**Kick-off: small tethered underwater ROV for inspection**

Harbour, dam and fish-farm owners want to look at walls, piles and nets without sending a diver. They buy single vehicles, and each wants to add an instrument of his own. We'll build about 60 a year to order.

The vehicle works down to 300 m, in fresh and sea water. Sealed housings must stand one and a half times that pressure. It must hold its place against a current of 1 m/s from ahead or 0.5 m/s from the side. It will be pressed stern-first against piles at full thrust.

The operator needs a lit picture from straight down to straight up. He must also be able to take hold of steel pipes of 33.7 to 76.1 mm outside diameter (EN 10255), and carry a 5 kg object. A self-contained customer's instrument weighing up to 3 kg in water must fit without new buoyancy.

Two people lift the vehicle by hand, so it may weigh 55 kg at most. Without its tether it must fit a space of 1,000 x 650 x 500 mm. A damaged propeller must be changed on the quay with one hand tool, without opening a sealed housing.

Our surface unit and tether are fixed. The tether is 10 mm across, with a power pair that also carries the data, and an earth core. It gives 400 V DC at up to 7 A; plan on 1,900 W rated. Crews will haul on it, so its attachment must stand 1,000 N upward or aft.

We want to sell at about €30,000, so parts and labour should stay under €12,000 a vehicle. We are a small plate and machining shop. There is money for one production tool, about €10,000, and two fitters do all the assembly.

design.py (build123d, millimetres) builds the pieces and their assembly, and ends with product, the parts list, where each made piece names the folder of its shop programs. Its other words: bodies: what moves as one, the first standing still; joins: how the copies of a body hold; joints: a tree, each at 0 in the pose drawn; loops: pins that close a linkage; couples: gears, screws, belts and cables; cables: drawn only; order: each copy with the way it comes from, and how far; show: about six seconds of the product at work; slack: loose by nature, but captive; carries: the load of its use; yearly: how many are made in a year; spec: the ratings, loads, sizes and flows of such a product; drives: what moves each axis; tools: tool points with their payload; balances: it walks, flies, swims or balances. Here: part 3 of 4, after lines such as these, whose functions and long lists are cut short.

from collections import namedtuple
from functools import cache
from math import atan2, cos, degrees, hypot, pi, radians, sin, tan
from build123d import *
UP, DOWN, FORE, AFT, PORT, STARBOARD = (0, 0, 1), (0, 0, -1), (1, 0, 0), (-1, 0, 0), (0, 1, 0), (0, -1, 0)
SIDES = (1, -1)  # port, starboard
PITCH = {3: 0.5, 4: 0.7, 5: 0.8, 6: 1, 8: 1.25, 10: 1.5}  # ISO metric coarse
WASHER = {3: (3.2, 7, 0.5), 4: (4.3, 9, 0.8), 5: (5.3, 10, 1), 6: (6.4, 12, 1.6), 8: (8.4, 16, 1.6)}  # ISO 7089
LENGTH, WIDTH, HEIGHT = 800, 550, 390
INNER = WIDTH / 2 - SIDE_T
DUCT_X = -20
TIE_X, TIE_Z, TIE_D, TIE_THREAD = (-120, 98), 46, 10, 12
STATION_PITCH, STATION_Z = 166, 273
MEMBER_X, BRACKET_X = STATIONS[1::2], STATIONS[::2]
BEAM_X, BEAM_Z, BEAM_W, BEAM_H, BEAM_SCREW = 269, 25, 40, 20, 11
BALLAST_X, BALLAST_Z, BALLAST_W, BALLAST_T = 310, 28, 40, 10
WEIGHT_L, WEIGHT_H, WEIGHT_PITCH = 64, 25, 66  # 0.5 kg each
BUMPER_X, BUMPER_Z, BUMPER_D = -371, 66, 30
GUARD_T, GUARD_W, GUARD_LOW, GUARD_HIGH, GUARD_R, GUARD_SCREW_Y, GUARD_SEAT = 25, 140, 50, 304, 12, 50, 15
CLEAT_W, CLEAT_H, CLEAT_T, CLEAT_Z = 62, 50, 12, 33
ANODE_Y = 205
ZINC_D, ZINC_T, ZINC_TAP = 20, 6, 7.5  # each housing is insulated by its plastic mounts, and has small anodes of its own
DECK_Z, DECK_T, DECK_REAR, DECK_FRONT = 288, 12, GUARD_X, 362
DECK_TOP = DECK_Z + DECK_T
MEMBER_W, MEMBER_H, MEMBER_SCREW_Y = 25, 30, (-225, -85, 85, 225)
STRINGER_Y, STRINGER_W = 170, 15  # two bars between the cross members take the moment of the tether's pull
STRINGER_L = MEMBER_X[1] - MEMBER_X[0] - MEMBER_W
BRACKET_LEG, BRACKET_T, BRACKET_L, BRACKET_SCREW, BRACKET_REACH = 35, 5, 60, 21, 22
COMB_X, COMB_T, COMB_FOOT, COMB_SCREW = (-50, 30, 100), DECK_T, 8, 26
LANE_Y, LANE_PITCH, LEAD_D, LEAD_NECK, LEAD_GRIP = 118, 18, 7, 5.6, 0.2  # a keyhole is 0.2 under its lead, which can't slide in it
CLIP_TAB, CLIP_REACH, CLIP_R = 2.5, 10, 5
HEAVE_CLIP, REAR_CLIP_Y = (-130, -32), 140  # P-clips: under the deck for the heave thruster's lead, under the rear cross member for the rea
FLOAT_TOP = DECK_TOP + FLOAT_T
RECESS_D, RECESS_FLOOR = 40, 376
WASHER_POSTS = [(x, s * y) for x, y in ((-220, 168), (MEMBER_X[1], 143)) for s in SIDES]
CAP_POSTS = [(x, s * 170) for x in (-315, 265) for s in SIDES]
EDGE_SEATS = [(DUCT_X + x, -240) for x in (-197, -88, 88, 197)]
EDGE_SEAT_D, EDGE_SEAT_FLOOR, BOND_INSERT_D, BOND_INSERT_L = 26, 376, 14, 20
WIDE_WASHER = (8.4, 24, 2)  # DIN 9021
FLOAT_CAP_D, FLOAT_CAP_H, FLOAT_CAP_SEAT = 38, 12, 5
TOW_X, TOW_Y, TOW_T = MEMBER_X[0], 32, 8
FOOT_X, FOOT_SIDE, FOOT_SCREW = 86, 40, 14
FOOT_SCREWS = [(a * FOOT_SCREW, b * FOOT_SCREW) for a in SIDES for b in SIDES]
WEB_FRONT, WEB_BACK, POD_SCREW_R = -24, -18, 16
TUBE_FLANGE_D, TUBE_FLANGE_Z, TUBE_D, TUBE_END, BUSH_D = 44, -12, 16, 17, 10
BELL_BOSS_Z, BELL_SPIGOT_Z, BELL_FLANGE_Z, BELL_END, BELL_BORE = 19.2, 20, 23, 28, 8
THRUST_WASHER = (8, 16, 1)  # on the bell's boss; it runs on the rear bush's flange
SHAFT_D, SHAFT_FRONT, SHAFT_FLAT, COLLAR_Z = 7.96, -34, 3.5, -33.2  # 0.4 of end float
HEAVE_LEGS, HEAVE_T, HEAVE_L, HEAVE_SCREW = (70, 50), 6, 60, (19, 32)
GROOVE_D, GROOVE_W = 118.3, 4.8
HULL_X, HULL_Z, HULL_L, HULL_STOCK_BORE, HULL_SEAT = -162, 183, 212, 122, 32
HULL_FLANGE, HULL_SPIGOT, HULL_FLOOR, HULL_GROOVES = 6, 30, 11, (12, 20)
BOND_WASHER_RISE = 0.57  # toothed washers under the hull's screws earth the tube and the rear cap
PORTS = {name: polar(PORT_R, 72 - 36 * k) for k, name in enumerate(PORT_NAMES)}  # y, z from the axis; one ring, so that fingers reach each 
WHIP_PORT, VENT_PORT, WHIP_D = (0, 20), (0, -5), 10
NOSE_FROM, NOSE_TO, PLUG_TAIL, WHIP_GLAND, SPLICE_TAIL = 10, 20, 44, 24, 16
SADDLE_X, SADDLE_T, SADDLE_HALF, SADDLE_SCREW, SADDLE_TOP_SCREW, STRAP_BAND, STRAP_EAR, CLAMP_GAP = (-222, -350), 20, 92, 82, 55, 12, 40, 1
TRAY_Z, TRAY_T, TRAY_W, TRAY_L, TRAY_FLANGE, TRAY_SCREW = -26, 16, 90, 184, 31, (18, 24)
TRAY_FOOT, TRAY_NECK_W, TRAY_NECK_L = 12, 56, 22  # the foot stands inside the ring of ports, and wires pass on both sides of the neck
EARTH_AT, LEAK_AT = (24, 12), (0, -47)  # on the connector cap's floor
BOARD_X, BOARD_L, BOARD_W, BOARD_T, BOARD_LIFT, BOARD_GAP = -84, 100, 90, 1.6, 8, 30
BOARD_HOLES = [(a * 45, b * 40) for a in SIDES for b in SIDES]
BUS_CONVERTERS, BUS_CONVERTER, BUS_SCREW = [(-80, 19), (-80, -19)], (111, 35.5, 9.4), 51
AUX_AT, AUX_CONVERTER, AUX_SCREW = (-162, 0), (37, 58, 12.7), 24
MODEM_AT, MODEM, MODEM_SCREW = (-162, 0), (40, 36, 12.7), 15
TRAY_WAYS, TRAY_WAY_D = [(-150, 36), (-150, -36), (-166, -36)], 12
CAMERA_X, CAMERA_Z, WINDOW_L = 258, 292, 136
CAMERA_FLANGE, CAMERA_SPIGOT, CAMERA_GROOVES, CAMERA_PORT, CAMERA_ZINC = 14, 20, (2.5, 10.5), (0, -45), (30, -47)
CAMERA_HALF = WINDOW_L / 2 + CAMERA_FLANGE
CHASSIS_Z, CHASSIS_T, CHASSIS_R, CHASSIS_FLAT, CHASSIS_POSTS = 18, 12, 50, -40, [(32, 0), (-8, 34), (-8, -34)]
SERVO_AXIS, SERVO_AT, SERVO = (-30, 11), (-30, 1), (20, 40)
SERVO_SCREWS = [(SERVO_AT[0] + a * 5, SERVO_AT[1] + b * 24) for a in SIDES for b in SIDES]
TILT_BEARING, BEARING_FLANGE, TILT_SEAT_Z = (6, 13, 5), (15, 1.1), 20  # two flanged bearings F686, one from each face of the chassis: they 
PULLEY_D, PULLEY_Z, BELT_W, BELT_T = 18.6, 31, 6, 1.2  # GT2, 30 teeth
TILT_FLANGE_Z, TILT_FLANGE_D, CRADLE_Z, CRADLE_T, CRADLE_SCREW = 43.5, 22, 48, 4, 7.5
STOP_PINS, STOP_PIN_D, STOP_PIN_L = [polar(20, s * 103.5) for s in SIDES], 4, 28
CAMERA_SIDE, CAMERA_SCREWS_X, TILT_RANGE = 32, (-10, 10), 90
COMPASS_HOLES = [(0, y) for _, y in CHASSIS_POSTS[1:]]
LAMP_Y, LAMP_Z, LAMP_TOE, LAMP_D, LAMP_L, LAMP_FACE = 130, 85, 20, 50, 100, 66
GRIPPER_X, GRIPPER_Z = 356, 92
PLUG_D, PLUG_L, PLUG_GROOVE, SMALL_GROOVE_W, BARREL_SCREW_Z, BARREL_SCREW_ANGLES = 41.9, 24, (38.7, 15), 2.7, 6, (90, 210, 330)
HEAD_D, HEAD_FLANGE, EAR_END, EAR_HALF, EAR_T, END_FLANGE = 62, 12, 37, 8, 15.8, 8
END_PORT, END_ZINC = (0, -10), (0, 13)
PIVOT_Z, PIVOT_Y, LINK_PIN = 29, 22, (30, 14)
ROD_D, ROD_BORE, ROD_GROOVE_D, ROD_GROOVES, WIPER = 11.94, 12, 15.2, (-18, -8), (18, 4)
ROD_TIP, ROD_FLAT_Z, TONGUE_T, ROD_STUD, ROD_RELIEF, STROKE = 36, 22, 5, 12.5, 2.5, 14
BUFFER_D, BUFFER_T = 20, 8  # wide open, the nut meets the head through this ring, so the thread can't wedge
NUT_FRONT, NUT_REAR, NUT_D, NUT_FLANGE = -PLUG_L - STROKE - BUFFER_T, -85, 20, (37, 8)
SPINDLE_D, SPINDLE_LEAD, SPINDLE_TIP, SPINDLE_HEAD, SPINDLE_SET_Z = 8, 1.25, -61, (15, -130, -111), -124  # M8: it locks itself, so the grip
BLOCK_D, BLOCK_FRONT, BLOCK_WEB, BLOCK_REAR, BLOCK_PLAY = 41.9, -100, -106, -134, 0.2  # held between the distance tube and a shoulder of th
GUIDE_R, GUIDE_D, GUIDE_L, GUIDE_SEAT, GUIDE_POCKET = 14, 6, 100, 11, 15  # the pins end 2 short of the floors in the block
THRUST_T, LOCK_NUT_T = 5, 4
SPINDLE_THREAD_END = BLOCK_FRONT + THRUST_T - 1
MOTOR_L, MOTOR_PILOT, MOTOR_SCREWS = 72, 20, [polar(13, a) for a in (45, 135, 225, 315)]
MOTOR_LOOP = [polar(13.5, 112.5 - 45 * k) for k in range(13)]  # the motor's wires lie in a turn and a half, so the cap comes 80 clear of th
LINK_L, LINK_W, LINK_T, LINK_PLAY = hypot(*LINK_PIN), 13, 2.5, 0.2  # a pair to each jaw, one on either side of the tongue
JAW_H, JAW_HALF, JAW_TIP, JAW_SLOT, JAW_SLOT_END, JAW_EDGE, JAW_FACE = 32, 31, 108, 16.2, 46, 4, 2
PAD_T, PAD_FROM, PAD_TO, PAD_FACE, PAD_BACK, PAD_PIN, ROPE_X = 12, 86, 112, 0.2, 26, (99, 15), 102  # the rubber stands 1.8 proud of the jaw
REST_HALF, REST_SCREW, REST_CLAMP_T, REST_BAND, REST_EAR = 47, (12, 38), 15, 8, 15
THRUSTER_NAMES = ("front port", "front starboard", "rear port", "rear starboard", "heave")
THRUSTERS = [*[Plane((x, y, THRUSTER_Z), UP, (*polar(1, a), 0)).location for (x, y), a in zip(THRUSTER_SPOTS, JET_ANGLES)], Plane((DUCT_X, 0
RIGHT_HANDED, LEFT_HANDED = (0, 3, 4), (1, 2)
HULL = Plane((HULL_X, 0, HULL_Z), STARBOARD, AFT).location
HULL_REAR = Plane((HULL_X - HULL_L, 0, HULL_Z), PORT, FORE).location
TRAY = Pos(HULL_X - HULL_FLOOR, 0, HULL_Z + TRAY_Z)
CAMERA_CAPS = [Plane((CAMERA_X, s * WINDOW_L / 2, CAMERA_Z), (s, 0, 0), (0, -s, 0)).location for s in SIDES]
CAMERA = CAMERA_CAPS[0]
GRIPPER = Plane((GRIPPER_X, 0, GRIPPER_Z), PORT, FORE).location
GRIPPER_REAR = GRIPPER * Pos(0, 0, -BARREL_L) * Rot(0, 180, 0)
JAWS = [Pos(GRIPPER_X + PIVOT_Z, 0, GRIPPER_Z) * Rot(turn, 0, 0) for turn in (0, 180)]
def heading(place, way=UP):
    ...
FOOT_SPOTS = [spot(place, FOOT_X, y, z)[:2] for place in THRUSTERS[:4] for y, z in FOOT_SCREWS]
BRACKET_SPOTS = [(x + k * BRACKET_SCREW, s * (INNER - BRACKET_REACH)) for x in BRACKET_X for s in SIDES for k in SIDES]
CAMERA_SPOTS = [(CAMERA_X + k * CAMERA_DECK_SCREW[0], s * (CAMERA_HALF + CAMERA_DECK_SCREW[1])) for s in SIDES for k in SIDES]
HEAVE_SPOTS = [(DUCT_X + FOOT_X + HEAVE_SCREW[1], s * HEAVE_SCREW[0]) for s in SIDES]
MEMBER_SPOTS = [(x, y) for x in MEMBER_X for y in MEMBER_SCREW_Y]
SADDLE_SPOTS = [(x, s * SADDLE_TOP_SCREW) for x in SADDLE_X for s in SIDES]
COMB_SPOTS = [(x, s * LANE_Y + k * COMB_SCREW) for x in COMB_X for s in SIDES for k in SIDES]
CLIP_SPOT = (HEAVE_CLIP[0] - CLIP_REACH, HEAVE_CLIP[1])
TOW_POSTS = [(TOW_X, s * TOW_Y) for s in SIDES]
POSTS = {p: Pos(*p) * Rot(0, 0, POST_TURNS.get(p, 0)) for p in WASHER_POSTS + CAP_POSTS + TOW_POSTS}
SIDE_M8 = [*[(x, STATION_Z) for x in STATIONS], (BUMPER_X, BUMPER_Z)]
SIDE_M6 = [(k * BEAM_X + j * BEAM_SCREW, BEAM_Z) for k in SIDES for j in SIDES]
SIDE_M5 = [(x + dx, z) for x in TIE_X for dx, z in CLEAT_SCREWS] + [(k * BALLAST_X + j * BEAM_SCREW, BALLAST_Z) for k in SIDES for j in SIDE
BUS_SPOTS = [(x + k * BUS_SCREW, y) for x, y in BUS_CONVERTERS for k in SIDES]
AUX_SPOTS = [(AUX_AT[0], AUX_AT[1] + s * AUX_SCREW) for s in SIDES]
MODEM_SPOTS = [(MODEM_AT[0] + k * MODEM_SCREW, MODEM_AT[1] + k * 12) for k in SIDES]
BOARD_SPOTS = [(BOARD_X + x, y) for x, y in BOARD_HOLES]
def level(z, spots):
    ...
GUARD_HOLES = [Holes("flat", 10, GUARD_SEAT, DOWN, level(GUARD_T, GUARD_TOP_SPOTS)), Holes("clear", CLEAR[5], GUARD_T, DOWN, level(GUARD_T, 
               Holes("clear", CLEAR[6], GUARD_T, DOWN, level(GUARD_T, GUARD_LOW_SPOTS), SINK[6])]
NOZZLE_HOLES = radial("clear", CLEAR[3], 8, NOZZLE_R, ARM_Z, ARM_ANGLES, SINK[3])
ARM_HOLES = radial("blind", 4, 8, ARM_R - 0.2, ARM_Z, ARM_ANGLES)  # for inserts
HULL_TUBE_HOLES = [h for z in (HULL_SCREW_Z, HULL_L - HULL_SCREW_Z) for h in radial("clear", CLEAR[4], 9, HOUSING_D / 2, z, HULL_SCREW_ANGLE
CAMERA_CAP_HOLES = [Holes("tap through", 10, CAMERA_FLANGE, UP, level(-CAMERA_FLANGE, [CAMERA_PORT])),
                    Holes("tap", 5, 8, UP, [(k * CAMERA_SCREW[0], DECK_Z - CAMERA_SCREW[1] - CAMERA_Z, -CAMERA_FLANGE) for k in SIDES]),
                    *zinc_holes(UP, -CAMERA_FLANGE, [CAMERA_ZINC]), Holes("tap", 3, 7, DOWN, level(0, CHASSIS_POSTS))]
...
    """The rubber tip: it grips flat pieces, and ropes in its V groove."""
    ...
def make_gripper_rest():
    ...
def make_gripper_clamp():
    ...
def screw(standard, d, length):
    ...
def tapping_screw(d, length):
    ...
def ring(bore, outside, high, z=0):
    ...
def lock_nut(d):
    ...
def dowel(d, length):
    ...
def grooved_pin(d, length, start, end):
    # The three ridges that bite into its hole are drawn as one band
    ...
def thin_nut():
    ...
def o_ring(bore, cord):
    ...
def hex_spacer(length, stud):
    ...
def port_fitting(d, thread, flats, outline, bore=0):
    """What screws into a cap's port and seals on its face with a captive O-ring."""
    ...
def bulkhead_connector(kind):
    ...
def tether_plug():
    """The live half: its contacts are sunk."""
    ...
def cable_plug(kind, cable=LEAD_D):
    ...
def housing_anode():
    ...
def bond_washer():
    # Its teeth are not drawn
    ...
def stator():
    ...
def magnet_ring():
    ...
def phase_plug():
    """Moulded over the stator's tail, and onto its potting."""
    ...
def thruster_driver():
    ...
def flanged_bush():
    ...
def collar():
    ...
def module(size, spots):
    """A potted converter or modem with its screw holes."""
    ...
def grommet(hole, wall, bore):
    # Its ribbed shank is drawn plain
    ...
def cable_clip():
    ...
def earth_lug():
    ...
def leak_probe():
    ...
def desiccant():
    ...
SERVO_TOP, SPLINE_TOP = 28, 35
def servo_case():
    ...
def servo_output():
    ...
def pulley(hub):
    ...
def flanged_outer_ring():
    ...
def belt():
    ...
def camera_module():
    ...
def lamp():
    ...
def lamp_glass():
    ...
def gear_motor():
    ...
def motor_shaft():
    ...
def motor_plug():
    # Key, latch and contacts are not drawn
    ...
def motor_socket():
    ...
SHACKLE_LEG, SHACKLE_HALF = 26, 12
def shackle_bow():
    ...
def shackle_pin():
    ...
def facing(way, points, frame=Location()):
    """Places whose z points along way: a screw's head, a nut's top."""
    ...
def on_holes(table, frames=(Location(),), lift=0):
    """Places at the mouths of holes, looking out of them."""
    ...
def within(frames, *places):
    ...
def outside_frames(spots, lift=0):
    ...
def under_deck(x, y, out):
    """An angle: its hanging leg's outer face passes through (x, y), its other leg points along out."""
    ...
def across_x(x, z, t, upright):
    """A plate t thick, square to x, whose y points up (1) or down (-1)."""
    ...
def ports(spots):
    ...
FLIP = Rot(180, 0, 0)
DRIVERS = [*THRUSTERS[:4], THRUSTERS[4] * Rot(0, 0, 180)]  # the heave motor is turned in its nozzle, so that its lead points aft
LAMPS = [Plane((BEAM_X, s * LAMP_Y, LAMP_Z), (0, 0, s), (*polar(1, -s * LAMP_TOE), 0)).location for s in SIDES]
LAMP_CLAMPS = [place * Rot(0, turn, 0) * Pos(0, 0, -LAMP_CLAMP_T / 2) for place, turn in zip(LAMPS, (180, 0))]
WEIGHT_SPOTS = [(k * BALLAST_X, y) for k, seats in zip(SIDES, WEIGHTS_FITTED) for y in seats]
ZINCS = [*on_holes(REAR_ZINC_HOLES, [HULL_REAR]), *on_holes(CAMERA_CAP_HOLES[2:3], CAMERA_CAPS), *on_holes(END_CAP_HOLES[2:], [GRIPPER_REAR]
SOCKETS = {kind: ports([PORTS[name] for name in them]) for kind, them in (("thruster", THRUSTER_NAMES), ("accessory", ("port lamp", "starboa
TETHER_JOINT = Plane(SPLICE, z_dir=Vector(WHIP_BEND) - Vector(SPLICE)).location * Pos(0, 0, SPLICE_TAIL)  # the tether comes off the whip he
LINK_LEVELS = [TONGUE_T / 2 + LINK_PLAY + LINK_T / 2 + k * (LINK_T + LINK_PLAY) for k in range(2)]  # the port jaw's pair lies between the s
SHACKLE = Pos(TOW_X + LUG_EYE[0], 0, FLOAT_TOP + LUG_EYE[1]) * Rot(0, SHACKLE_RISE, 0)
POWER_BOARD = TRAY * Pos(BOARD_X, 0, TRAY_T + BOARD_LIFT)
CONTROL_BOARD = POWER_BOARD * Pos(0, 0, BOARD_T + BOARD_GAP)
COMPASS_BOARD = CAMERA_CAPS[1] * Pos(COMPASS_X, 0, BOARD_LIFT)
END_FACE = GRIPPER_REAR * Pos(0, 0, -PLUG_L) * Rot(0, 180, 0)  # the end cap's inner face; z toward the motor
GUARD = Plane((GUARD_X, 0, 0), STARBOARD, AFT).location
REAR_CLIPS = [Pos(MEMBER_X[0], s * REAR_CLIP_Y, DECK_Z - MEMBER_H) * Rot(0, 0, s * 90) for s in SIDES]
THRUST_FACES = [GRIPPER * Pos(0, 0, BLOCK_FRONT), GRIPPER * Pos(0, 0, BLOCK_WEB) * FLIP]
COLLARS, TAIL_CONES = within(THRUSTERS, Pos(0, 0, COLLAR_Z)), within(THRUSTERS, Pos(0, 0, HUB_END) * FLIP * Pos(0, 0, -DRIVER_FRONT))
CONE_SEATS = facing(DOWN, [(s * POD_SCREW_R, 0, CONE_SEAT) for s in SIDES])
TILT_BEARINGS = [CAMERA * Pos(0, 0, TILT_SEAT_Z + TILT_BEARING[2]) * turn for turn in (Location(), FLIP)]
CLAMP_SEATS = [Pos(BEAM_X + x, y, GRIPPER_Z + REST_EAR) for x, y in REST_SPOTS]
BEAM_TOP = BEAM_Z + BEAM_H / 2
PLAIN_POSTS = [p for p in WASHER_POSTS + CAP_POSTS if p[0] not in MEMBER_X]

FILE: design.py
AT = {
    "Side frame": [Plane((0, y, 0), FORE, STARBOARD).location for y in (WIDTH / 2, -INNER)],
    "Deck": [Pos(0, 0, DECK_Z)],
    "Float": [Location()],
    "Cross member": [Pos(x, 0, DECK_Z - MEMBER_H / 2) for x in MEMBER_X],
    "Stringer": [Pos(DUCT_X, s * STRINGER_Y, DECK_Z - MEMBER_H / 2) for s in SIDES],
    "Stringer screw": [p for k in SIDES for p in facing((k, 0, 0), [(DUCT_X + k * (STRINGER_L / 2 + MEMBER_W), s * STRINGER_Y, DECK_Z - MEMBER_H / 2) for s in SIDES])],
    "Deck bracket": [under_deck(x, s * INNER, (0, -s, 0)) for s in SIDES for x in BRACKET_X],
    "Skid beam": [Pos(k * BEAM_X, 0, BEAM_Z) for k in SIDES],
    "Ballast rail": [Pos(k * BALLAST_X, 0, BALLAST_Z) for k in SIDES],
    "Ballast weight": [Pos(*p, BALLAST_Z + (BALLAST_T + WEIGHT_H) / 2) for p in WEIGHT_SPOTS],
    "Ballast screw": facing(DOWN, level(BALLAST_Z - BALLAST_T / 2, WEIGHT_SPOTS)),
    "Bumper bar": [Pos(BUMPER_X, 0, BUMPER_Z)],
    "Stern guard": [GUARD], "Guard edge screw": on_holes(GUARD_HOLES[:1], [GUARD], -GUARD_SEAT), "Guard screw": on_holes(GUARD_HOLES[2:], [GUARD]),
    "Tie rod": facing(PORT, [(x, 0, TIE_Z) for x in TIE_X]),
    "Rod cleat": [Plane((x, s * (INNER - CLEAT_T / 2), CLEAT_Z), (-s, 0, 0), (0, s, 0)).location for x in TIE_X for s in SIDES],
    "Float post": [POSTS[p] * Pos(0, 0, DECK_TOP) for p in WASHER_POSTS + CAP_POSTS],
    "Tow post": [POSTS[p] * Pos(0, 0, DECK_TOP) for p in TOW_POSTS],
    "Float cap": [Pos(*p, RECESS_FLOOR) for p in CAP_POSTS],
    "Float washer": [Pos(*p, RECESS_FLOOR) for p in WASHER_POSTS],
    "Float screw": [Pos(*p) for p in level(RECESS_FLOOR + WIDE_WASHER[2], WASHER_POSTS) + level(RECESS_FLOOR + FLOAT_CAP_SEAT + WASHER[8][2], CAP_POSTS)],
    "Cap washer": [Pos(*p, RECESS_FLOOR + FLOAT_CAP_SEAT) for p in CAP_POSTS],
    "Accessory insert": [Pos(*p, EDGE_SEAT_FLOOR - BOND_INSERT_L) for p in EDGE_SEATS],
    "Tow bracket": [Pos(TOW_X, 0, FLOAT_TOP)],
    "Tow screw": [Pos(*p, FLOAT_TOP + TOW_T) for p in TOW_POSTS],
    "Shackle": [SHACKLE],
    "Shackle pin": facing(PORT, [(0, SHACKLE_HALF + 4, 0)], SHACKLE),
    "Cable comb": [Pos(x, s * LANE_Y, DECK_Z) for x in COMB_X for s in SIDES],
    "Comb screw": facing(DOWN, level(DECK_Z - COMB_FOOT, COMB_SPOTS)),
    "Cable clip": [Pos(*HEAVE_CLIP, DECK_Z), *REAR_CLIPS], "Clip screw": facing(DOWN, [(*CLIP_SPOT, DECK_Z - CLIP_TAB)]),
    "Rear clip screw": within(REAR_CLIPS, *facing(DOWN, [(-CLIP_REACH, 0, -CLIP_TAB)])),
    "Anode": [Pos(k * BEAM_X, ANODE_Y, BEAM_TOP) for k in SIDES],
    "Anode screw": [Pos(k * BEAM_X, ANODE_Y, BEAM_TOP + 10) for k in SIDES],
    "Housing anode": ZINCS, "Housing anode screw": within(ZINCS, Pos(0, 0, ZINC_T)),
    "Frame screw M8": outside_frames(SIDE_M8, WASHER[8][2]),
    "Frame screw M6": outside_frames(SIDE_M6, WASHER[6][2]),
    "Frame screw M5": outside_frames(SIDE_M5, WASHER[5][2]),
    "Frame washer M8": outside_frames(SIDE_M8),
    "Frame washer M6": outside_frames(SIDE_M6),
    "Frame washer M5": outside_frames(SIDE_M5),
    "Frame nut": [p for s in SIDES for p in facing((0, -s, 0), [(x, s * (INNER - BRACKET_T), STATION_Z) for x in BRACKET_X])],
    "Member screw": facing(UP, level(DECK_TOP, MEMBER_SPOTS)),
    "Deck screw": facing(UP, level(DECK_TOP, BRACKET_SPOTS + CAMERA_SPOTS + HEAVE_SPOTS)),
    "Deck nut": facing(DOWN, level(DECK_Z - BRACKET_T, BRACKET_SPOTS + CAMERA_SPOTS) + level(DECK_Z - HEAVE_T, HEAVE_SPOTS)),
    "Post washer": facing(DOWN, level(DECK_Z, PLAIN_POSTS)),
    "Post screw": facing(DOWN, level(DECK_Z - WIDE_WASHER[2], PLAIN_POSTS)),
    "Long post screw": facing(DOWN, level(DECK_Z - MEMBER_H, TOW_POSTS + WASHER_POSTS[2:])),

    "Nozzle": THRUSTERS, "Magnet ring": THRUSTERS, "Rotor bell": THRUSTERS, "Rotor shaft": THRUSTERS, "Tail cone": TAIL_CONES,
    "Stator base": DRIVERS, "Bearing tube": DRIVERS, "Stator": DRIVERS, "Thruster driver": DRIVERS, "Phase plug": DRIVERS, "Nose cone": DRIVERS,
    "Thrust washer": within(THRUSTERS, Pos(0, 0, BELL_BOSS_Z - THRUST_WASHER[2])),
    "Right propeller": [THRUSTERS[k] for k in RIGHT_HANDED], "Left propeller": [THRUSTERS[k] for k in LEFT_HANDED],
    "Rotor bush": within(THRUSTERS, Pos(0, 0, WEB_FRONT) * FLIP, Pos(0, 0, TUBE_END)),
    "Collar": COLLARS,
    "Collar screw": within(COLLARS, *facing(FORE, [(SHAFT_FLAT + 5, 0, 4)])),
    "Tube screw": within(THRUSTERS, *facing(DOWN, [(0, s * POD_SCREW_R, WEB_FRONT) for s in SIDES])),
    "Cone screw": within(THRUSTERS, *CONE_SEATS), "Propeller screw": within(TAIL_CONES, *CONE_SEATS),
    "Arm insert": on_holes(ARM_HOLES, THRUSTERS),
    "Arm screw": on_holes(NOZZLE_HOLES, THRUSTERS),
    "Foot insert": within(THRUSTERS, *facing(FORE, [(FOOT_X, y, z) for y, z in FOOT_SCREWS])),
    "Thruster spacer": within(THRUSTERS[:4], Plane((FOOT_X, 0, 0), PORT, FORE).location),
    "Foot screw": facing(UP, level(DECK_TOP, FOOT_SPOTS)),
    "Heave bracket": [under_deck(DUCT_X + FOOT_X, 0, FORE)],
    "Heave screw": facing(FORE, [(FOOT_X + HEAVE_T, y, z) for y, z in FOOT_SCREWS], THRUSTERS[4]),

    "Hull tube": [HULL], "Connector cap": [HULL], "Rear cap": [HULL_REAR],
    "Housing O-ring": [*within([HULL, HULL_REAR], *[Pos(0, 0, z + GROOVE_W / 2) for z in HULL_GROOVES]), *within(CAMERA_CAPS, *[Pos(0, 0, z + GROOVE_W / 2) for z in CAMERA_GROOVES])],
    "Hull washer": on_holes(HULL_TUBE_HOLES, [HULL]), "Hull screw": on_holes(HULL_TUBE_HOLES, [HULL], BOND_WASHER_RISE),
    "Hull saddle": [across_x(x, HULL_Z, SADDLE_T, 1) for x in SADDLE_X],
    "Hull strap": [across_x(x, HULL_Z, SADDLE_T, -1) for x in SADDLE_X],
    "Saddle screw": facing(UP, level(DECK_TOP, SADDLE_SPOTS)),
    "Strap screw": facing(DOWN, [(x, s * SADDLE_SCREW, HULL_Z - STRAP_EAR) for x in SADDLE_X for s in SIDES]),
    **{f"{kind.title()} {half}": places for kind, places in SOCKETS.items() for half in ("connector", "plug")},
    "Whip penetrator": ports([WHIP_PORT]), "Whip socket": [TETHER_JOINT], "Tether plug": [TETHER_JOINT],
    "Depth sensor": ports([PORTS["depth"]]),
    "Vent plug": [*ports([VENT_PORT]), CAMERA_CAPS[1] * Pos(*CAMERA_PORT, -CAMERA_FLANGE) * FLIP],
    "Penetrator": [CAMERA * Pos(*CAMERA_PORT, -CAMERA_FLANGE) * FLIP, GRIPPER_REAR * Pos(*END_PORT, END_FLANGE)],
    "Desiccant": [HULL_REAR * Pos(0, 25, HULL_FLOOR), CAMERA_CAPS[1] * Pos(0, 10, 0)],
    "Earth lug": [HULL * Pos(*EARTH_AT, HULL_FLOOR)], "Earth screw": [HULL * Pos(*EARTH_AT, HULL_FLOOR + 0.8)], "Leak probe": [HULL * Pos(*LEAK_AT, HULL_FLOOR)],
    "Tray": [TRAY],
    "Tray grommet": [TRAY * Pos(*p, TRAY_T) for p in TRAY_WAYS],
    "Tray screw": facing(AFT, [(-TRAY_FOOT, s * TRAY_SCREW[0], TRAY_SCREW[1]) for s in SIDES], TRAY),
    "Bus converter": [TRAY * Pos(*p) * FLIP for p in BUS_CONVERTERS],
    "Converter screw": facing(DOWN, level(-BUS_CONVERTER[2], BUS_SPOTS), TRAY),
    "Auxiliary converter": [TRAY * Pos(*AUX_AT) * FLIP],
    "Tether modem": [TRAY * Pos(*MODEM_AT, TRAY_T)],
    "Module screw": facing(DOWN, level(-AUX_CONVERTER[2], AUX_SPOTS), TRAY) + facing(UP, level(TRAY_T + MODEM[2], MODEM_SPOTS), TRAY),
    "Low spacer": [TRAY * Pos(*p, TRAY_T) for p in BOARD_SPOTS] + [COMPASS_BOARD * Pos(*p, -BOARD_LIFT) for p in COMPASS_HOLES],
    "Power board": [POWER_BOARD], "Control board": [CONTROL_BOARD], "Compass board": [COMPASS_BOARD],
    "High spacer": [POWER_BOARD * Pos(*p, BOARD_T) for p in BOARD_HOLES],
    "Board screw": [CONTROL_BOARD * Pos(*p, BOARD_T) for p in BOARD_HOLES],
    "Compass screw": [COMPASS_BOARD * Pos(*p, BOARD_T) for p in COMPASS_HOLES],

    "Camera window": [CAMERA], "Camera cap": CAMERA_CAPS,
    "Camera bracket": [under_deck(CAMERA_X, s * CAMERA_HALF, (0, s, 0)) for s in SIDES],
    "Camera bracket screw": on_holes(CAMERA_CAP_HOLES[1:2], CAMERA_CAPS, BRACKET_T),
    "Chassis spacer": [CAMERA * Pos(*p) for p in CHASSIS_POSTS],
    "Tilt chassis": [CAMERA * Pos(0, 0, CHASSIS_Z)],
    "Chassis screw": [CAMERA * Pos(*p, CHASSIS_Z + CHASSIS_T) for p in CHASSIS_POSTS],
    "Servo": [CAMERA], "Servo output": [CAMERA * Pos(*SERVO_AXIS, SERVO_TOP)],
    "Servo screw": facing(DOWN, level(CHASSIS_Z - 2.5, SERVO_SCREWS), CAMERA),
    "Servo pulley": [CAMERA * Pos(*SERVO_AXIS)],
    "Servo pulley screw": [CAMERA * Pos(*SERVO_AXIS, PULLEY_Z + BELT_W + 2.5)],
    "Tilt belt": [CAMERA], "Tilt pulley": [CAMERA], "Tilt shaft": [CAMERA], "Camera cradle": [CAMERA],
    "Pulley set screw": facing(PORT, [(0, TILT_FLAT + 5, TILT_SET_Z)], CAMERA),
    "Tilt bearing outer": TILT_BEARINGS, "Tilt bearing inner": TILT_BEARINGS,
    "Shaft washer": facing(DOWN, [(0, 0, TILT_SEAT_Z)], CAMERA),
    "Shaft screw": facing(DOWN, [(0, 0, TILT_SEAT_Z - WASHER[3][2])], CAMERA),
    "Stop pin": [CAMERA * Pos(*p, CRADLE_Z - 1 - STOP_PIN_L) for p in STOP_PINS],
    "Cradle screw": [CAMERA * Pos(k * CRADLE_SCREW, 0, CRADLE_Z + CRADLE_T) for k in SIDES],
    "Camera": [CAMERA * Pos(0, 0, WINDOW_L / 2)],
    "Camera screw": facing(STARBOARD, [(x, -CAMERA_SIDE / 2 - CRADLE_T, WINDOW_L / 2) for x in CAMERA_SCREWS_X], CAMERA),

    "Lamp": LAMPS, "Lamp glass": within(LAMPS, Pos(0, 0, LAMP_FACE - 5)), "Lamp clamp": LAMP_CLAMPS,
    "Lamp clamp screw": on_holes(LAMP_CLAMP_HOLES[1:2], LAMP_CLAMPS),
    "Lamp pivot screw": facing(DOWN, [(BEAM_X, s * LAMP_Y, BEAM_TOP - BEAM_H) for s in SIDES]),

    "Gripper head": [GRIPPER], "Bearing block": [GRIPPER], "Spindle": [GRIPPER], "Spindle nut": [GRIPPER], "Push rod": [GRIPPER], "Distance tube": [GRIPPER],
    "Rod buffer": [GRIPPER * Pos(0, 0, NUT_FRONT)],
    "Gripper tube": [GRIPPER_REAR * Rot(0, 180, 0)], "Gripper end cap": [GRIPPER_REAR],
    "Gripper O-ring": within([GRIPPER, GRIPPER_REAR], Pos(0, 0, -PLUG_GROOVE[1] - SMALL_GROOVE_W / 2)),
    "Gripper tube screw": on_holes(BARREL_HOLES, [GRIPPER_REAR * Rot(0, 180, 0)]),
    "Rod O-ring": [GRIPPER * Pos(0, 0, z + SMALL_GROOVE_W / 2) for z in ROD_GROOVES],
    "Rod wiper": [GRIPPER * Pos(0, 0, HEAD_FLANGE - WIPER[1])],
    "Guide pin": [GRIPPER * Pos(s * GUIDE_R, 0, GUIDE_SEAT - PLUG_L - GUIDE_L) for s in SIDES],
    "Thrust bearing seat": THRUST_FACES, "Thrust bearing race": within(THRUST_FACES, Pos(0, 0, THRUST_T - 1.6)),
    "Spindle lock nut": [GRIPPER * Pos(0, 0, BLOCK_FRONT + THRUST_T + k * LOCK_NUT_T) for k in range(2)],  # they set the thrust bearings' play
    "Gripper motor": [GRIPPER * Pos(0, 0, BLOCK_REAR)], "Gripper motor shaft": [GRIPPER * Pos(0, 0, BLOCK_REAR)],
    "Motor socket": [END_FACE * Pos(*MOTOR_LOOP[0])], "Motor plug": [END_FACE * Pos(*MOTOR_LOOP[0])],
    "Motor screw": [GRIPPER * Pos(*p, BLOCK_FRONT) for p in MOTOR_SCREWS],
    "Spindle set screw": on_holes(SPINDLE_HOLES, [GRIPPER]),
    "Rod pin": [JAWS[0] * Pos(0, 0, -8)],
    "Jaw link": [jaw * Pos(0, 0, s * z - LINK_T / 2) * Rot(0, 0, degrees(atan2(LINK_PIN[1], LINK_PIN[0]))) for jaw, z in zip(JAWS, LINK_LEVELS) for s in SIDES],
    "Jaw": JAWS, "Jaw sleeve": JAWS, "Jaw pad": within(JAWS, Pos(0, 0, -PAD_T / 2)),
    "Pivot pin": within(JAWS, Pos(0, PIVOT_Y, -JAW_H / 2)), "Link pin": within(JAWS, Pos(*LINK_PIN, -JAW_H / 2)), "Pad pin": within(JAWS, Pos(*PAD_PIN, -JAW_H / 2)),
    "Gripper rest": [across_x(BEAM_X, GRIPPER_Z, BEAM_W, -1)],
    "Gripper clamp": [across_x(BEAM_X + k * REST_SCREW[0], GRIPPER_Z, REST_CLAMP_T, 1) for k in SIDES],
    "Gripper clamp washer": CLAMP_SEATS, "Gripper clamp screw": within(CLAMP_SEATS, Pos(0, 0, WASHER[6][2])),
}
SCREWS = {  # stainless A4; those that end in metal and have no lock nut or toothed washer are set with medium threadlocker, but for those of the anodes, and the float's, which are greased
    "Stringer screw": "ISO7380 M8x45", "Guard screw": "ISO10642 M6x40", "Rear clip screw": "ISO4762 M4x10", "Compass screw": "ISO4762 M3x6",
    "Float screw": "ISO7380 M8x20", "Tow screw": "ISO7380 M8x25", "Anode screw": "ISO4762 M6x25", "Frame screw M8": "ISO7380 M8x35", "Frame screw M6": "ISO7380 M6x30",
    "Frame screw M5": "ISO7380 M5x25", "Member screw": "ISO10642 M6x25", "Deck screw": "ISO10642 M6x25", "Post screw": "ISO4762 M8x20",
    "Long post screw": "ISO7380 M8x50", "Arm screw": "ISO10642 M3x12", "Collar screw": "ISO4026 M4x5", "Tube screw": "ISO4762 M4x12", "Cone screw": "ISO4762 M4x50", "Propeller screw": "ISO4762 M4x16",
    "Foot screw": "ISO10642 M5x45", "Heave screw": "ISO4762 M5x16", "Hull screw": "ISO10642 M4x16", "Saddle screw": "ISO10642 M6x30", "Strap screw": "ISO4762 M6x60",
    "Earth screw": "ISO4762 M4x8", "Tray screw": "ISO4762 M5x20", "Converter screw": "ISO4762 M3x16", "Module screw": "ISO4762 M3x20", "Board screw": "ISO4762 M3x8",
    "Camera bracket screw": "ISO4762 M5x12", "Chassis screw": "ISO4762 M3x20", "Servo screw": "ISO4762 M3x10", "Servo pulley screw": "ISO4762 M3x10",
    "Pulley set screw": "ISO4026 M3x5", "Shaft screw": "ISO4762 M3x8", "Cradle screw": "ISO10642 M3x8", "Camera screw": "ISO4762 M3x8",
    "Lamp clamp screw": "ISO4762 M5x25", "Lamp pivot screw": "ISO7380 M8x35", "Gripper tube screw": "ISO10642 M4x10", "Ballast screw": "ISO7380 M8x25", "Housing anode screw": "ISO10642 M4x12",
    "Motor screw": "ISO4762 M3x40", "Spindle set screw": "ISO4026 M4x5", "Gripper clamp screw": "ISO4762 M6x90"}


def copies(name, piece):
    return [place * piece for place in AT[name]]


def screws(name):
    standard, size = SCREWS[name].split(" M")
    return copies(name, screw(standard, *map(int, size.split("x"))))


if __name__ == "__main__":
    assembly = Compound(children=[
        *copies("Side frame", make_side_frame()),  # Side frame
        *copies("Deck", make_deck()),  # Deck
        *copies("Float", make_float()),  # Float
        *copies("Float post", make_float_post()),  # Float post
        *copies("Tow post", make_tow_post()),  # Tow post
        *copies("Float cap", make_float_cap()),  # Float cap
        *copies("Tow bracket", make_tow_bracket()),  # Tow bracket
        *copies("Cross member", make_cross_member()),  # Cross member
        *copies("Stringer", make_stringer()),  # Stringer
        *copies("Skid beam", make_skid_beam()),  # Skid beam
        *copies("Ballast rail", make_ballast_rail()),  # Ballast rail
        *copies("Ballast weight", make_ballast_weight()),  # Ballast weight
        *copies("Bumper bar", make_bumper_bar()),  # Bumper bar
        *copies("Stern guard", make_stern_guard()),  # Stern guard
        *copies("Tie rod", make_tie_rod()),  # Tie rod
        *copies("Rod cleat", make_rod_cleat()),  # Rod cleat
        *copies("Deck bracket", make_deck_bracket()),  # Deck bracket
        *copies("Camera bracket", make_camera_bracket()),  # Camera bracket
        *copies("Heave bracket", make_heave_bracket()),  # Heave bracket
        *copies("Cable comb", make_cable_comb()),  # Cable comb
        *copies("Lamp clamp", make_lamp_clamp()),  # Lamp clamp
        *copies("Nozzle", make_nozzle()),  # Nozzle
        *copies("Stator base", make_stator_base()),  # Stator base
        *copies("Nose cone", make_nose_cone()),  # Nose cone

        *copies("Tail cone", make_nose_cone()),  # Tail cone
        *copies("Right propeller", make_right_propeller()),  # Right propeller
        *copies("Left propeller", make_left_propeller()),  # Left propeller
        *copies("Bearing tube", make_bearing_tube()),  # Bearing tube
        *copies("Rotor bell", make_rotor_bell()),  # Rotor bell
        *copies("Rotor shaft", make_rotor_shaft()),  # Rotor shaft
        *copies("Thruster spacer", make_thruster_spacer()),  # Thruster spacer
        *copies("Hull tube", make_hull_tube()),  # Hull tube
        *copies("Rear cap", make_rear_cap()),  # Rear cap
        *copies("Connector cap", make_connector_cap()),  # Connector cap
        *copies("Hull saddle", make_hull_saddle()),  # Hull saddle
        *copies("Hull strap", make_hull_strap()),  # Hull strap
        *copies("Tray", make_tray()),  # Tray
        *copies("Power board", make_power_board()),  # Power board
        *copies("Control board", make_control_board()),  # Control board
        *copies("Camera window", make_camera_window()),  # Camera window
        *copies("Camera cap", make_camera_cap()),  # Camera cap
        *copies("Compass board", make_compass_board()),  # Compass board
        *copies("Tilt chassis", make_tilt_chassis()),  # Tilt chassis
        *copies("Tilt shaft", make_tilt_shaft()),  # Tilt shaft
        *copies("Camera cradle", make_camera_cradle()),  # Camera cradle
        *copies("Gripper tube", make_gripper_tube()),  # Gripper tube
        *copies("Gripper head", make_gripper_head()),  # Gripper head
        *copies("Gripper end cap", make_gripper_end_cap()),  # Gripper end cap
        *copies("Bearing block", make_bearing_block()),  # Bearing block
        *copies("Distance tube", make_distance_tube()),  # Distance tube
        *copies("Spindle", make_spindle()),  # Spindle
        *copies("Spindle nut", make_spindle_nut()),  # Spindle nut
        *copies("Push rod", make_push_rod()),  # Push rod
        *copies("Jaw link", make_jaw_link()),  # Jaw link
        *copies("Link pin", make_link_pin()),  # Link pin
        *copies("Jaw", make_jaw()),  # Jaw
        *copies("Jaw sleeve", make_jaw_sleeve()),  # Jaw sleeve
        *copies("Jaw pad", make_jaw_pad()),  # Jaw pad
        *copies("Gripper rest", make_gripper_rest()),  # Gripper rest
        *copies("Gripper clamp", make_gripper_clamp()),  # Gripper clamp
        *copies("Float washer", ring(*WIDE_WASHER)),  # Float washer
        *copies("Accessory insert", ring(6, BOND_INSERT_D, BOND_INSERT_L)),  # Accessory insert
        *copies("Shackle", shackle_bow()),  # Shackle
        *copies("Shackle pin", shackle_pin()),  # Shackle pin
        *copies("Anode", ring(6.5, 40, 10)),  # Anode
        *copies("Housing anode", housing_anode()),  # Housing anode
        *copies("Stator", stator()),  # Stator
        *copies("Phase plug", phase_plug()),  # Phase plug
        *copies("Magnet ring", magnet_ring()),  # Magnet ring
        *copies("Thruster driver", thruster_driver()),  # Thruster driver
        *copies("Thrust washer", ring(*THRUST_WASHER)),  # Thrust washer
        *copies("Rotor bush", flanged_bush()),  # Rotor bush
        *copies("Collar", collar()),  # Collar
        *copies("Foot insert", ring(5, 6, 10, -10)),  # Foot insert
        *copies("Arm insert", ring(3, 4, 6, -6)),  # Arm insert
        *copies("Housing O-ring", o_ring(118, 3.5)),  # Housing O-ring
        *copies("Thruster connector", bulkhead_connector("thruster")),  # Thruster connector
        *copies("Thruster plug", cable_plug("thruster")),  # Thruster plug
        *copies("Accessory connector", bulkhead_connector("accessory")),  # Accessory connector
        *copies("Accessory plug", cable_plug("accessory")),  # Accessory plug
        *copies("Camera connector", bulkhead_connector("camera")),  # Camera connector
        *copies("Camera plug", cable_plug("camera")),  # Camera plug
        *copies("Tether plug", tether_plug()),  # Tether plug
        *copies("Whip socket", cable_plug("tether", WHIP_D)),  # Whip socket
        *copies("Whip penetrator", port_fitting(16, 20, 22, ((19, 0), (19, 20), (15, WHIP_GLAND)), WHIP_D + 0.2)),  # Whip penetrator
        *copies("Depth sensor", port_fitting(10, 20, 16, ((13, 0), (13, 12), (11, 13)))),  # Depth sensor
        *copies("Vent plug", port_fitting(10, 16, 16, ((12, 0), (12, 14), (10, 15)))),  # Vent plug
        *copies("Penetrator", port_fitting(10, 16, 16, ((13, 0), (13, 17), (11, 20)), LEAD_D + 0.2)),  # Penetrator
        *copies("Desiccant", desiccant()),  # Desiccant
        *copies("Tray grommet", grommet(TRAY_WAY_D, TRAY_T, 10)),  # Tray grommet
        *copies("Cable clip", cable_clip()),  # Cable clip
        *copies("Earth lug", earth_lug()),  # Earth lug
        *copies("Leak probe", leak_probe()),  # Leak probe
        *copies("Bus converter", module(BUS_CONVERTER, [(k * BUS_SCREW, 0) for k in SIDES])),  # Bus converter
        *copies("Auxiliary converter", module(AUX_CONVERTER, [(0, s * AUX_SCREW) for s in SIDES])),  # Auxiliary converter
        *copies("Tether modem", module(MODEM, [(x - MODEM_AT[0], y - MODEM_AT[1]) for x, y in MODEM_SPOTS])),  # Tether modem
        *copies("Low spacer", hex_spacer(BOARD_LIFT, 6)),  # Low spacer
        *copies("High spacer", hex_spacer(BOARD_GAP, 6)),  # High spacer
        *copies("Chassis spacer", hex_spacer(CHASSIS_Z, 6)),  # Chassis spacer
        *copies("Servo", servo_case()),  # Servo
        *copies("Servo output", servo_output()),  # Servo output
        *copies("Servo pulley", pulley(hub=False)),  # Servo pulley
        *copies("Tilt pulley", pulley(hub=True)),  # Tilt pulley
        *copies("Tilt belt", belt()),  # Tilt belt
        *copies("Tilt bearing outer", flanged_outer_ring()),  # Tilt bearing outer
        *copies("Tilt bearing inner", ring(TILT_BEARING[0], 8.2, TILT_BEARING[2])),  # Tilt bearing inner
        *copies("Camera", camera_module()),  # Camera
        *copies("Lamp", lamp()),  # Lamp
        *copies("Lamp glass", lamp_glass()),  # Lamp glass
        *copies("Gripper O-ring", o_ring(38, 2)),  # Gripper O-ring
        *copies("Rod O-ring", o_ring(11.5, 2)),  # Rod O-ring
        *copies("Rod wiper", ring(ROD_D, WIPER[0] + 0.7, WIPER[1])),  # Rod wiper
        *copies("Rod buffer", ring(ROD_D - 0.4, BUFFER_D, BUFFER_T)),  # Rod buffer
        *copies("Thrust bearing seat", ring(8.2, 16, THRUST_T - 1.6)),  # Thrust bearing seat
        *copies("Thrust bearing race", ring(8, 15.8, 1.6)),  # Thrust bearing race
        *copies("Gripper motor", gear_motor()),  # Gripper motor
        *copies("Gripper motor shaft", motor_shaft()),  # Gripper motor shaft
        *copies("Motor socket", motor_socket()),  # Motor socket
        *copies("Motor plug", motor_plug()),  # Motor plug
        *copies("Guide pin", dowel(GUIDE_D, GUIDE_L)),  # Guide pin
        *copies("Stop pin", dowel(STOP_PIN_D, STOP_PIN_L)),  # Stop pin
        *copies("Rod pin", grooved_pin(6, 16, 6, 10)),  # Rod pin
        *copies("Pivot pin", grooved_pin(6, JAW_H, 11, 21)),  # Pivot pin
        *copies("Pad pin", grooved_pin(6, JAW_H, 1, JAW_H / 2)),  # Pad pin
        *copies("Frame washer M8", ring(*WASHER[8])),  # Frame washer M8
        *copies("Frame washer M6", ring(*WASHER[6])),  # Frame washer M6
        *copies("Frame washer M5", ring(*WASHER[5])),  # Frame washer M5
        *copies("Post washer", ring(*WIDE_WASHER)),  # Post washer
        *copies("Cap washer", ring(*WASHER[8])),  # Cap washer
        *copies("Gripper clamp washer", ring(*WASHER[6])),  # Gripper clamp washer
        *copies("Shaft washer", ring(*WASHER[3])),  # Shaft washer
        *copies("Hull washer", bond_washer()),  # Hull washer
        *copies("Spindle lock nut", thin_nut()),  # Spindle lock nut
        *copies("Frame nut", lock_nut(8)),  # Frame nut
        *copies("Deck nut", lock_nut(6)),  # Deck nut
        *copies("Comb screw", tapping_screw(3.5, 16)),  # Comb screw
        *copies("Clip screw", tapping_screw(3.5, 13)),  # Clip screw
        *copies("Guard edge screw", tapping_screw(4.8, 32)),  # Guard edge screw
        *screws("Guard screw"),  # Guard screw
        *screws("Rear clip screw"),  # Rear clip screw
        *screws("Stringer screw"),  # Stringer screw
        *screws("Earth screw"),  # Earth screw
        *screws("Arm screw"),  # Arm screw
        *screws("Float screw"),  # Float screw
        *screws("Tow screw"),  # Tow screw
        *screws("Anode screw"),  # Anode screw
        *screws("Housing anode screw"),  # Housing anode screw
        *screws("Ballast screw"),  # Ballast screw
        *screws("Frame screw M8"),  # Frame screw M8
        *screws("Frame screw M6"),  # Frame screw M6
        *screws("Frame screw M5"),  # Frame screw M5
        *screws("Member screw"),  # Member screw
        *screws("Deck screw"),  # Deck screw
        *screws("Post screw"),  # Post screw
        *screws("Long post screw"),  # Long post screw
        *screws("Collar screw"),  # Collar screw
        *screws("Tube screw"),  # Tube screw
        *screws("Cone screw"),  # Cone screw
        *screws("Propeller screw"),  # Propeller screw
        *screws("Foot screw"),  # Foot screw
        *screws("Heave screw"),  # Heave screw
        *screws("Hull screw"),  # Hull screw
        *screws("Saddle screw"),  # Saddle screw
        *screws("Strap screw"),  # Strap screw
        *screws("Tray screw"),  # Tray screw
        *screws("Converter screw"),  # Converter screw
        *screws("Module screw"),  # Module screw
        *screws("Board screw"),  # Board screw
        *screws("Compass screw"),  # Compass screw
        *screws("Camera bracket screw"),  # Camera bracket screw
        *screws("Chassis screw"),  # Chassis screw
        *screws("Servo screw"),  # Servo screw
        *screws("Servo pulley screw"),  # Servo pulley screw
        *screws("Pulley set screw"),  # Pulley set screw
        *screws("Shaft screw"),  # Shaft screw
        *screws("Cradle screw"),  # Cradle screw
        *screws("Camera screw"),  # Camera screw
        *screws("Lamp clamp screw"),  # Lamp clamp screw
        *screws("Lamp pivot screw"),  # Lamp pivot screw
        *screws("Gripper tube screw"),  # Gripper tube screw
        *screws("Motor screw"),  # Motor screw
        *screws("Spindle set screw"),  # Spindle set screw
        *screws("Gripper clamp screw"),  # Gripper clamp screw
    ])


# ================ The product
def names(name, numbers=None):
    return [f"{name}-{k + 1}" for k in (range(len(AT[name])) if numbers is None else numbers)]


def share(name, k, of):
    """The copies that belong to unit k of so many like units."""
    each = len(AT[name]) // of
    return range(k * each, (k + 1) * each)


def put(name, numbers=None, way=UP, travel=60, together=()):
    """Steps for these copies, each coming from its own way; those that come alike go in one step."""
    steps = {}
    for k in range(len(AT[name])) if numbers is None else numbers:
        steps.setdefault(heading(AT[name][k], way), []).extend(f"{n}-{k + 1}" for n in (name, *together))
    return [{"put": them, "from": list(toward), "travel": travel} for toward, them in steps.items()]


def bring(group, way, travel):
    return [{"put": ["@" + group], "from": list(way), "travel": travel}]


def made(name, material, finish, **more):
    return {name: {"folder": name.lower().replace(" ", "_"), "material": material, "finish": finish, **more}}


def thread(male, d, start, end, pitch=None):
    return {"male": male, "d": d, "pitch": pitch or PITCH[d], "from": list(start), "to": list(end)}


def bought(name, what, finish, material, grams, *threads):
    return {name: {"bought": what, "finish": finish, "material": material, "grams": grams, **({"threads": list(threads)} if threads else {})}}


def spacer(name, length, stud):
    return bought(name, f"hex spacer M3 x {length}, male-female", "stainless steel", "stainless steel 304", round(0.17 * length, 1),
                  thread(True, 3, (0, 0, 0), (0, 0, -stud)), thread(False, 3, (0, 0, length), (0, 0, max(2, length - 10))))


def port_thread(d, length):
    return thread(True, d, (0, 0, 0), (0, 0, -length), 1.5)


def propeller_of(k):
    return ("Right propeller", RIGHT_HANDED.index(k)) if k in RIGHT_HANDED else ("Left propeller", LEFT_HANDED.index(k))


def thruster_steps(k):
    unit, axis = THRUSTER_NAMES[k], heading(THRUSTERS[k])
    mine = lambda name: share(name, k, len(THRUSTERS))
    prop, n = propeller_of(k)
    rotor = [{"put": names("Rotor bell", [k])}, *put("Rotor shaft", [k], travel=70), *put("Thrust washer", [k], DOWN), *put("Magnet ring", [k], DOWN)]
    motor = [{"put": names("Bearing tube", [k])}, *put("Rotor bush", mine("Rotor bush")), *put("Stator", [k], travel=80, together=["Phase plug"]),
             *put("Stator base", [k], DOWN), *put("Arm insert", mine("Arm insert"), travel=20), *put("Tube screw", mine("Tube screw")),
             {"group": f"{unit} rotor", "steps": rotor}, *bring(f"{unit} rotor", axis, 80), *put("Collar", [k], DOWN), *put("Collar screw", [k], travel=30),
             *put(prop, [n]), *put("Tail cone", [k], DOWN), *put("Propeller screw", mine("Propeller screw")), *put("Thruster driver", [k], DOWN),
             *put("Nose cone", [k], DOWN), *put("Cone screw", mine("Cone screw"))]
    steps = [{"put": names("Nozzle", [k])}, *put("Foot insert", mine("Foot insert")), {"group": f"{unit} motor", "steps": motor}, *bring(f"{unit} motor", [-v for v in axis], 100),
             *put("Arm screw", mine("Arm screw"))]
    if unit == "heave":
        steps += [*put("Heave bracket"), *put("Heave screw")]
    return [{"group": f"{unit} thruster", "steps": steps}, *bring(f"{unit} thruster", DOWN, 200)]


def anode_steps(*numbers):
    return [*put("Housing anode", numbers), *put("Housing anode screw", numbers)]


HULL_STEPS = [
    {"put": ["Connector cap-1"]}, *put("Whip penetrator"), *put("Vent plug", [0]), *[step for kind in SOCKETS for step in put(f"{kind.title()} connector")], *put("Depth sensor"),
    *put("Housing O-ring", [0]), *put("Housing O-ring", [1]), *put("Earth lug"), *put("Earth screw"), *put("Leak probe"),
    *put("Tray", way=AFT), *put("Tray grommet", travel=20), *put("Tray screw"), *put("Bus converter"), *put("Converter screw"), *put("Auxiliary converter"), *put("Tether modem"), *put("Module screw"),
    *put("Low spacer", range(4)), *put("Power board"), *put("High spacer"), *put("Control board"), *put("Board screw"), *put("Hull tube", travel=230),
    {"group": "rear cap", "steps": [{"put": ["Rear cap-1"]}, *put("Housing O-ring", [2]), *put("Housing O-ring", [3]), *put("Desiccant", [0]), *anode_steps(0, 1)]},
    *bring("rear cap", AFT, 60), *put("Hull washer", travel=20), *put("Hull screw")]
TILT_STEPS = [
    {"put": ["Tilt chassis-1"]}, *put("Tilt bearing outer", [0], together=["Tilt bearing inner"]), *put("Tilt bearing outer", [1], together=["Tilt bearing inner"]), *put("Stop pin"),
    *put("Servo", way=DOWN, together=["Servo output"]), *put("Servo screw"), *put("Servo pulley"), *put("Servo pulley screw"), *put("Tilt pulley"),
    {"put": ["Tilt belt-1"], "in_place": "wound"},  # an endless belt, looped over both pulleys before the shaft goes in
    *put("Tilt shaft"), *put("Shaft washer"), *put("Shaft screw"), *put("Pulley set screw")]
CAMERA_STEPS = [
    {"put": ["Camera cap-1"]}, *put("Penetrator", [0]), *put("Housing O-ring", [4]), *put("Housing O-ring", [5]), *put("Chassis spacer"),
    {"group": "tilt unit", "steps": TILT_STEPS}, *bring("tilt unit", STARBOARD, 60), *put("Chassis screw"),
    *put("Camera cradle"), *put("Cradle screw"), *put("Camera"), *put("Camera screw"), *put("Camera window", travel=150),
    {"group": "vent cap", "steps": [{"put": ["Camera cap-2"]}, *put("Vent plug", [1]), *put("Housing O-ring", [6]), *put("Housing O-ring", [7]), *put("Desiccant", [1]),
                                    *put("Low spacer", [4, 5]), *put("Compass board"), *put("Compass screw")]},
    *bring("vent cap", STARBOARD, 60), *anode_steps(2, 3), *put("Camera bracket"), *put("Camera bracket screw")]
SPINDLE_STEPS = [
    {"put": ["Bearing block-1"]}, *put("Thrust bearing seat", together=["Thrust bearing race"]), *put("Spindle", way=DOWN, travel=90), *put("Spindle lock nut", [0]), *put("Spindle lock nut", [1]),
    *put("Gripper motor", way=DOWN, together=["Gripper motor shaft"]), *put("Motor screw"), *put("Spindle set screw"), *put("Spindle nut"), *put("Push rod"), *put("Rod buffer", travel=100)]
GRIPPER_STEPS = [
    {"put": ["Gripper head-1"]}, *put("Rod O-ring", [0], DOWN), *put("Rod O-ring", [1]), *put("Rod wiper"), *put("Gripper O-ring", [0], DOWN), *put("Guide pin", way=DOWN), *put("Distance tube", way=DOWN, travel=100),
    {"group": "spindle unit", "steps": SPINDLE_STEPS}, *bring("spindle unit", AFT, 170), *put("Gripper tube", way=DOWN, travel=280),
    {"group": "end cap", "steps": [{"put": ["Gripper end cap-1"]}, *put("Penetrator", [1]), *anode_steps(4), *put("Gripper O-ring", [1], DOWN), *put("Motor socket"), *put("Motor plug", travel=15)]},
    *bring("end cap", AFT, 60), *put("Gripper tube screw"),
    *put("Rod pin"), *[step for k in range(4) for step in put("Jaw link", [k], (UP, DOWN)[k % 2])], *put("Jaw", way=PORT), *put("Pivot pin"), *put("Link pin", way=DOWN), *put("Jaw sleeve", way=FORE),
    *put("Jaw pad", way=FORE), *put("Pad pin", way=DOWN)]
TOOL_STEPS = [
    {"put": ["Skid beam-1"]}, *put("Anode", [0]), *put("Anode screw", [0]), *put("Gripper rest", way=STARBOARD),
    {"group": "gripper", "steps": GRIPPER_STEPS}, *bring("gripper", UP, 60), *put("Gripper clamp", way=PORT), *put("Gripper clamp washer"), *put("Gripper clamp screw", travel=100),
    *[step for k in range(2) for step in ({"group": f"lamp {k + 1}", "steps": [{"put": names("Lamp clamp", [k])}, *put("Lamp", [k], DOWN, 110, ["Lamp glass"]), *put("Lamp clamp screw", [k])]},
                                          *bring(f"lamp {k + 1}", UP, 60), *put("Lamp pivot screw", [k]))]]


def ballast_steps(k):
    mine = [n for n, (x, _) in enumerate(WEIGHT_SPOTS) if x * SIDES[k] > 0]
    return [{"group": f"ballast {k + 1}", "steps": [{"put": names("Ballast rail", [k])}, *put("Ballast weight", mine), *put("Ballast screw", mine)]}, *bring(f"ballast {k + 1}", DOWN, 100)]


def side_steps(k):
    mine = lambda name: share(name, k, 2)
    return [*put("Frame washer M8", mine("Frame washer M8")), *put("Frame washer M6", mine("Frame washer M6")), *put("Frame washer M5", mine("Frame washer M5")),
            *put("Frame screw M8", mine("Frame screw M8")), *put("Frame screw M6", mine("Frame screw M6")), *put("Frame screw M5", mine("Frame screw M5")),
            *[{"put": [nut], "path": [[0, -45 * SIDES[k], 0], list(out)]} for nut, out in zip(names("Frame nut", mine("Frame nut")), ((-80, 0, 0), (0, 0, -300), (100, 0, 0)))]]


ORDER = [
    {"put": ["Deck-1"]}, *put("Cross member", way=DOWN), *put("Stringer", way=DOWN), *put("Stringer screw"), *put("Member screw"),
    *put("Float post"), *put("Tow post"), *put("Post washer"), *put("Post screw"), *put("Long post screw", travel=70),
    *put("Deck bracket", way=PORT), *put("Deck screw", range(12)), *put("Deck nut", range(12)), *put("Cable comb", way=DOWN), *put("Comb screw"),
    {"group": "camera", "steps": CAMERA_STEPS}, *bring("camera", DOWN, 150), *put("Deck screw", range(12, 16)), *put("Deck nut", range(12, 16)),
    *thruster_steps(4), *put("Deck screw", range(16, 18)), *put("Deck nut", range(16, 18)), *put("Cable clip", way=DOWN), *put("Clip screw"), *put("Rear clip screw"),
    *put("Hull saddle", way=STARBOARD), *put("Saddle screw"), {"group": "hull", "steps": HULL_STEPS}, *bring("hull", DOWN, 150), *put("Hull strap", way=PORT), *put("Strap screw", travel=70),
    *[step for kind in SOCKETS for step in put(f"{kind.title()} plug", travel=15)],
    *put("Thruster spacer", way=DOWN), *[step for k in range(4) for step in (*thruster_steps(k), *put("Foot screw", share("Foot screw", k, 4)))],
    *put("Side frame", [0], DOWN), {"group": "tool beam", "steps": TOOL_STEPS}, *bring("tool beam", DOWN, 200), *put("Bumper bar", way=DOWN, travel=100), *ballast_steps(0), *ballast_steps(1),
    *put("Skid beam", [1], DOWN), *put("Anode", [1], travel=30), *put("Anode screw", [1], travel=30),
    *[step for k in range(2) for step in ({"group": f"tie {k + 1}", "steps": [{"put": names("Tie rod", [k])}, *put("Rod cleat", share("Rod cleat", k, 2))]}, *bring(f"tie {k + 1}", DOWN, 100))],
    *side_steps(0), *put("Side frame", [1]), *side_steps(1), *put("Stern guard"), *put("Guard screw"), *put("Guard edge screw"),
    {"group": "float", "steps": [{"put": ["Float-1"]}, *put("Accessory insert")]}, *bring("float", UP, 120), *put("Float washer"), *put("Float cap"), *put("Cap washer"), *put("Float screw"),
    *put("Tow bracket"), *put("Tow screw"), *put("Shackle", way=AFT), *put("Shackle pin"),  # the pin is then wired to the bow
    *put("Whip socket", travel=15), *put("Tether plug", way=DOWN, travel=30)]  # the socket has come up with its short whip, through the deck's hole and the float's slot

ALU, STEEL, ACETAL = "aluminium 6061-T6", "stainless steel 316", "acetal (POM)"
BLACK, ANODISED, GREY, BRIGHT = "black plastic", "#1b1c1f anodised", "#4f7880 anodised", "stainless steel"
SERVO_UNIT = "low-profile digital servo 12 V 1.2 N m, 200:1 gearbox with potentiometer"
MOTOR_UNIT = "DC gear motor 24 V 30 W, 32 mm planetary gearbox 35:1, 168 rpm 1.2 N m, 2 N m intermittent"
THRUSTER_MOTOR = "frameless outrunner motor 48 V 350 W 1.3 N m, 12 magnets, epoxy potted, with a moulded 3-pin wet-mate plug"
THRUST_BEARING, LAMP_UNIT, SHACKLE_UNIT = "thrust ball bearing F8-16M", "subsea LED lamp 24 V 20 W, 300 m", "D shackle 8 mm"
FLANGED_BEARING = "flanged ball bearing F686ZZ, 6 x 13 x 5"
PIECES = {
    **made("Side frame", "HDPE", BLACK), **made("Deck", "HDPE", BLACK), **made("Float", "foam", "#f0ad00 paint"),
    **made("Float post", ALU, ANODISED), **made("Tow post", ALU, ANODISED), **made("Float cap", ACETAL, BLACK), **made("Tow bracket", ALU, ANODISED),
    **made("Cross member", ALU, ANODISED), **made("Skid beam", ALU, GREY), **made("Ballast rail", STEEL, BRIGHT), **made("Ballast weight", STEEL, BRIGHT), **made("Bumper bar", ALU, ANODISED),
    **made("Stringer", ALU, ANODISED), **made("Stern guard", "HDPE", BLACK),
    **made("Tie rod", STEEL, BRIGHT, threads=[thread(True, TIE_D, (0, 0, s * TIE_L / 2), (0, 0, s * (TIE_L / 2 - TIE_THREAD))) for s in SIDES]),
    **made("Rod cleat", ALU, ANODISED, threads=[thread(False, TIE_D, *[(0, TIE_Z - CLEAT_Z, s * CLEAT_T / 2) for s in SIDES])]),
    **made("Deck bracket", ALU, ANODISED), **made("Camera bracket", ALU, ANODISED), **made("Heave bracket", ALU, ANODISED), **made("Cable comb", "HDPE", BLACK), **made("Lamp clamp", ALU, ANODISED),
    **made("Nozzle", "PA6-GF30", BLACK), **made("Stator base", "PA12", BLACK), **made("Nose cone", ACETAL, BLACK), **made("Tail cone", ACETAL, BLACK, folder="nose_cone"),
    **made("Right propeller", "PA12", "dark grey plastic"),
    **made("Left propeller", "PA12", "dark grey plastic"), **made("Bearing tube", ALU, ANODISED), **made("Rotor bell", ALU, ANODISED), **made("Rotor shaft", STEEL, BRIGHT),
    **made("Thruster spacer", ACETAL, BLACK), **made("Hull tube", ALU, ANODISED), **made("Rear cap", ALU, ANODISED), **made("Connector cap", ALU, ANODISED),
    **made("Hull saddle", ACETAL, BLACK), **made("Hull strap", ACETAL, BLACK), **made("Tray", ALU, "aluminium"),
    **made("Power board", "FR4", "green laminate"), **made("Control board", "FR4", "green laminate"), **made("Compass board", "FR4", "green laminate"),
    **made("Camera window", "acrylic", "#20282c clear"), **made("Camera cap", ALU, ANODISED), **made("Tilt chassis", ALU, ANODISED), **made("Tilt shaft", STEEL, BRIGHT), **made("Camera cradle", "PA12", BLACK),
    **made("Gripper tube", ALU, ANODISED), **made("Gripper end cap", ALU, ANODISED), **made("Bearing block", ALU, ANODISED),
    **made("Gripper head", ALU, ANODISED), **made("Distance tube", ALU, "aluminium"),
    **made("Spindle", STEEL, BRIGHT, threads=[thread(True, SPINDLE_D, (0, 0, SPINDLE_TIP), (0, 0, SPINDLE_THREAD_END), SPINDLE_LEAD)]),
    **made("Spindle nut", "phosphor bronze", "bronze", threads=[thread(False, SPINDLE_D, (0, 0, NUT_REAR), (0, 0, NUT_FRONT), SPINDLE_LEAD)]),
    **made("Push rod", STEEL, BRIGHT, threads=[thread(True, SPINDLE_D, (0, 0, NUT_FRONT - ROD_RELIEF), (0, 0, NUT_FRONT - ROD_STUD), SPINDLE_LEAD)]),
    **made("Jaw link", "phosphor bronze", "bronze"), **made("Link pin", STEEL, BRIGHT),
    **made("Jaw", ACETAL, "white plastic"), **made("Jaw sleeve", "rubber EPDM", "black rubber"), **made("Jaw pad", "rubber EPDM", "black rubber"),
    **made("Gripper rest", ACETAL, BLACK), **made("Gripper clamp", ACETAL, BLACK),

    **bought("Float washer", "wide washer DIN 9021 8.4 A4", BRIGHT, STEEL, 6), **bought("Post washer", "wide washer DIN 9021 8.4 A4", BRIGHT, STEEL, 6),
    **bought("Accessory insert", "bond-in threaded insert M6, 14 x 20", BRIGHT, STEEL, 19, thread(False, 6, (0, 0, 0), (0, 0, BOND_INSERT_L))),
    **bought("Shackle", SHACKLE_UNIT, BRIGHT, STEEL, 45, thread(False, 8, (0, -8, 0), (0, -16, 0))), **bought("Shackle pin", SHACKLE_UNIT + ", screw pin", BRIGHT, STEEL, 17, thread(True, 8, (0, 0, -23), (0, 0, -32))),
    **bought("Anode", "zinc disc anode 40 x 10", "zinc", "zinc", 87), **bought("Housing anode", "zinc disc anode 20 x 6, countersunk", "zinc", "zinc", 12),
    **bought("Stator", THRUSTER_MOTOR, "copper", "copper", 170), **bought("Magnet ring", THRUSTER_MOTOR, "dark grey paint", "steel", 135),
    **bought("Phase plug", THRUSTER_MOTOR, "black rubber", ACETAL, 6),
    **bought("Thruster driver", "potted brushless motor driver 48 V 15 A, RS-485, with a 3-contact wet-mate socket for the phases", ANODISED, ALU, 87),
    **bought("Rotor bush", "flanged PPS plain bearing 8 x 10 x 10 for use under water, bore 8.06 when fitted, with grooved flange", "grey plastic", "PPS-GF40", 0.7),
    **bought("Thrust washer", "ground thrust washer 8 x 16 x 1, A4", BRIGHT, STEEL, 1.2),
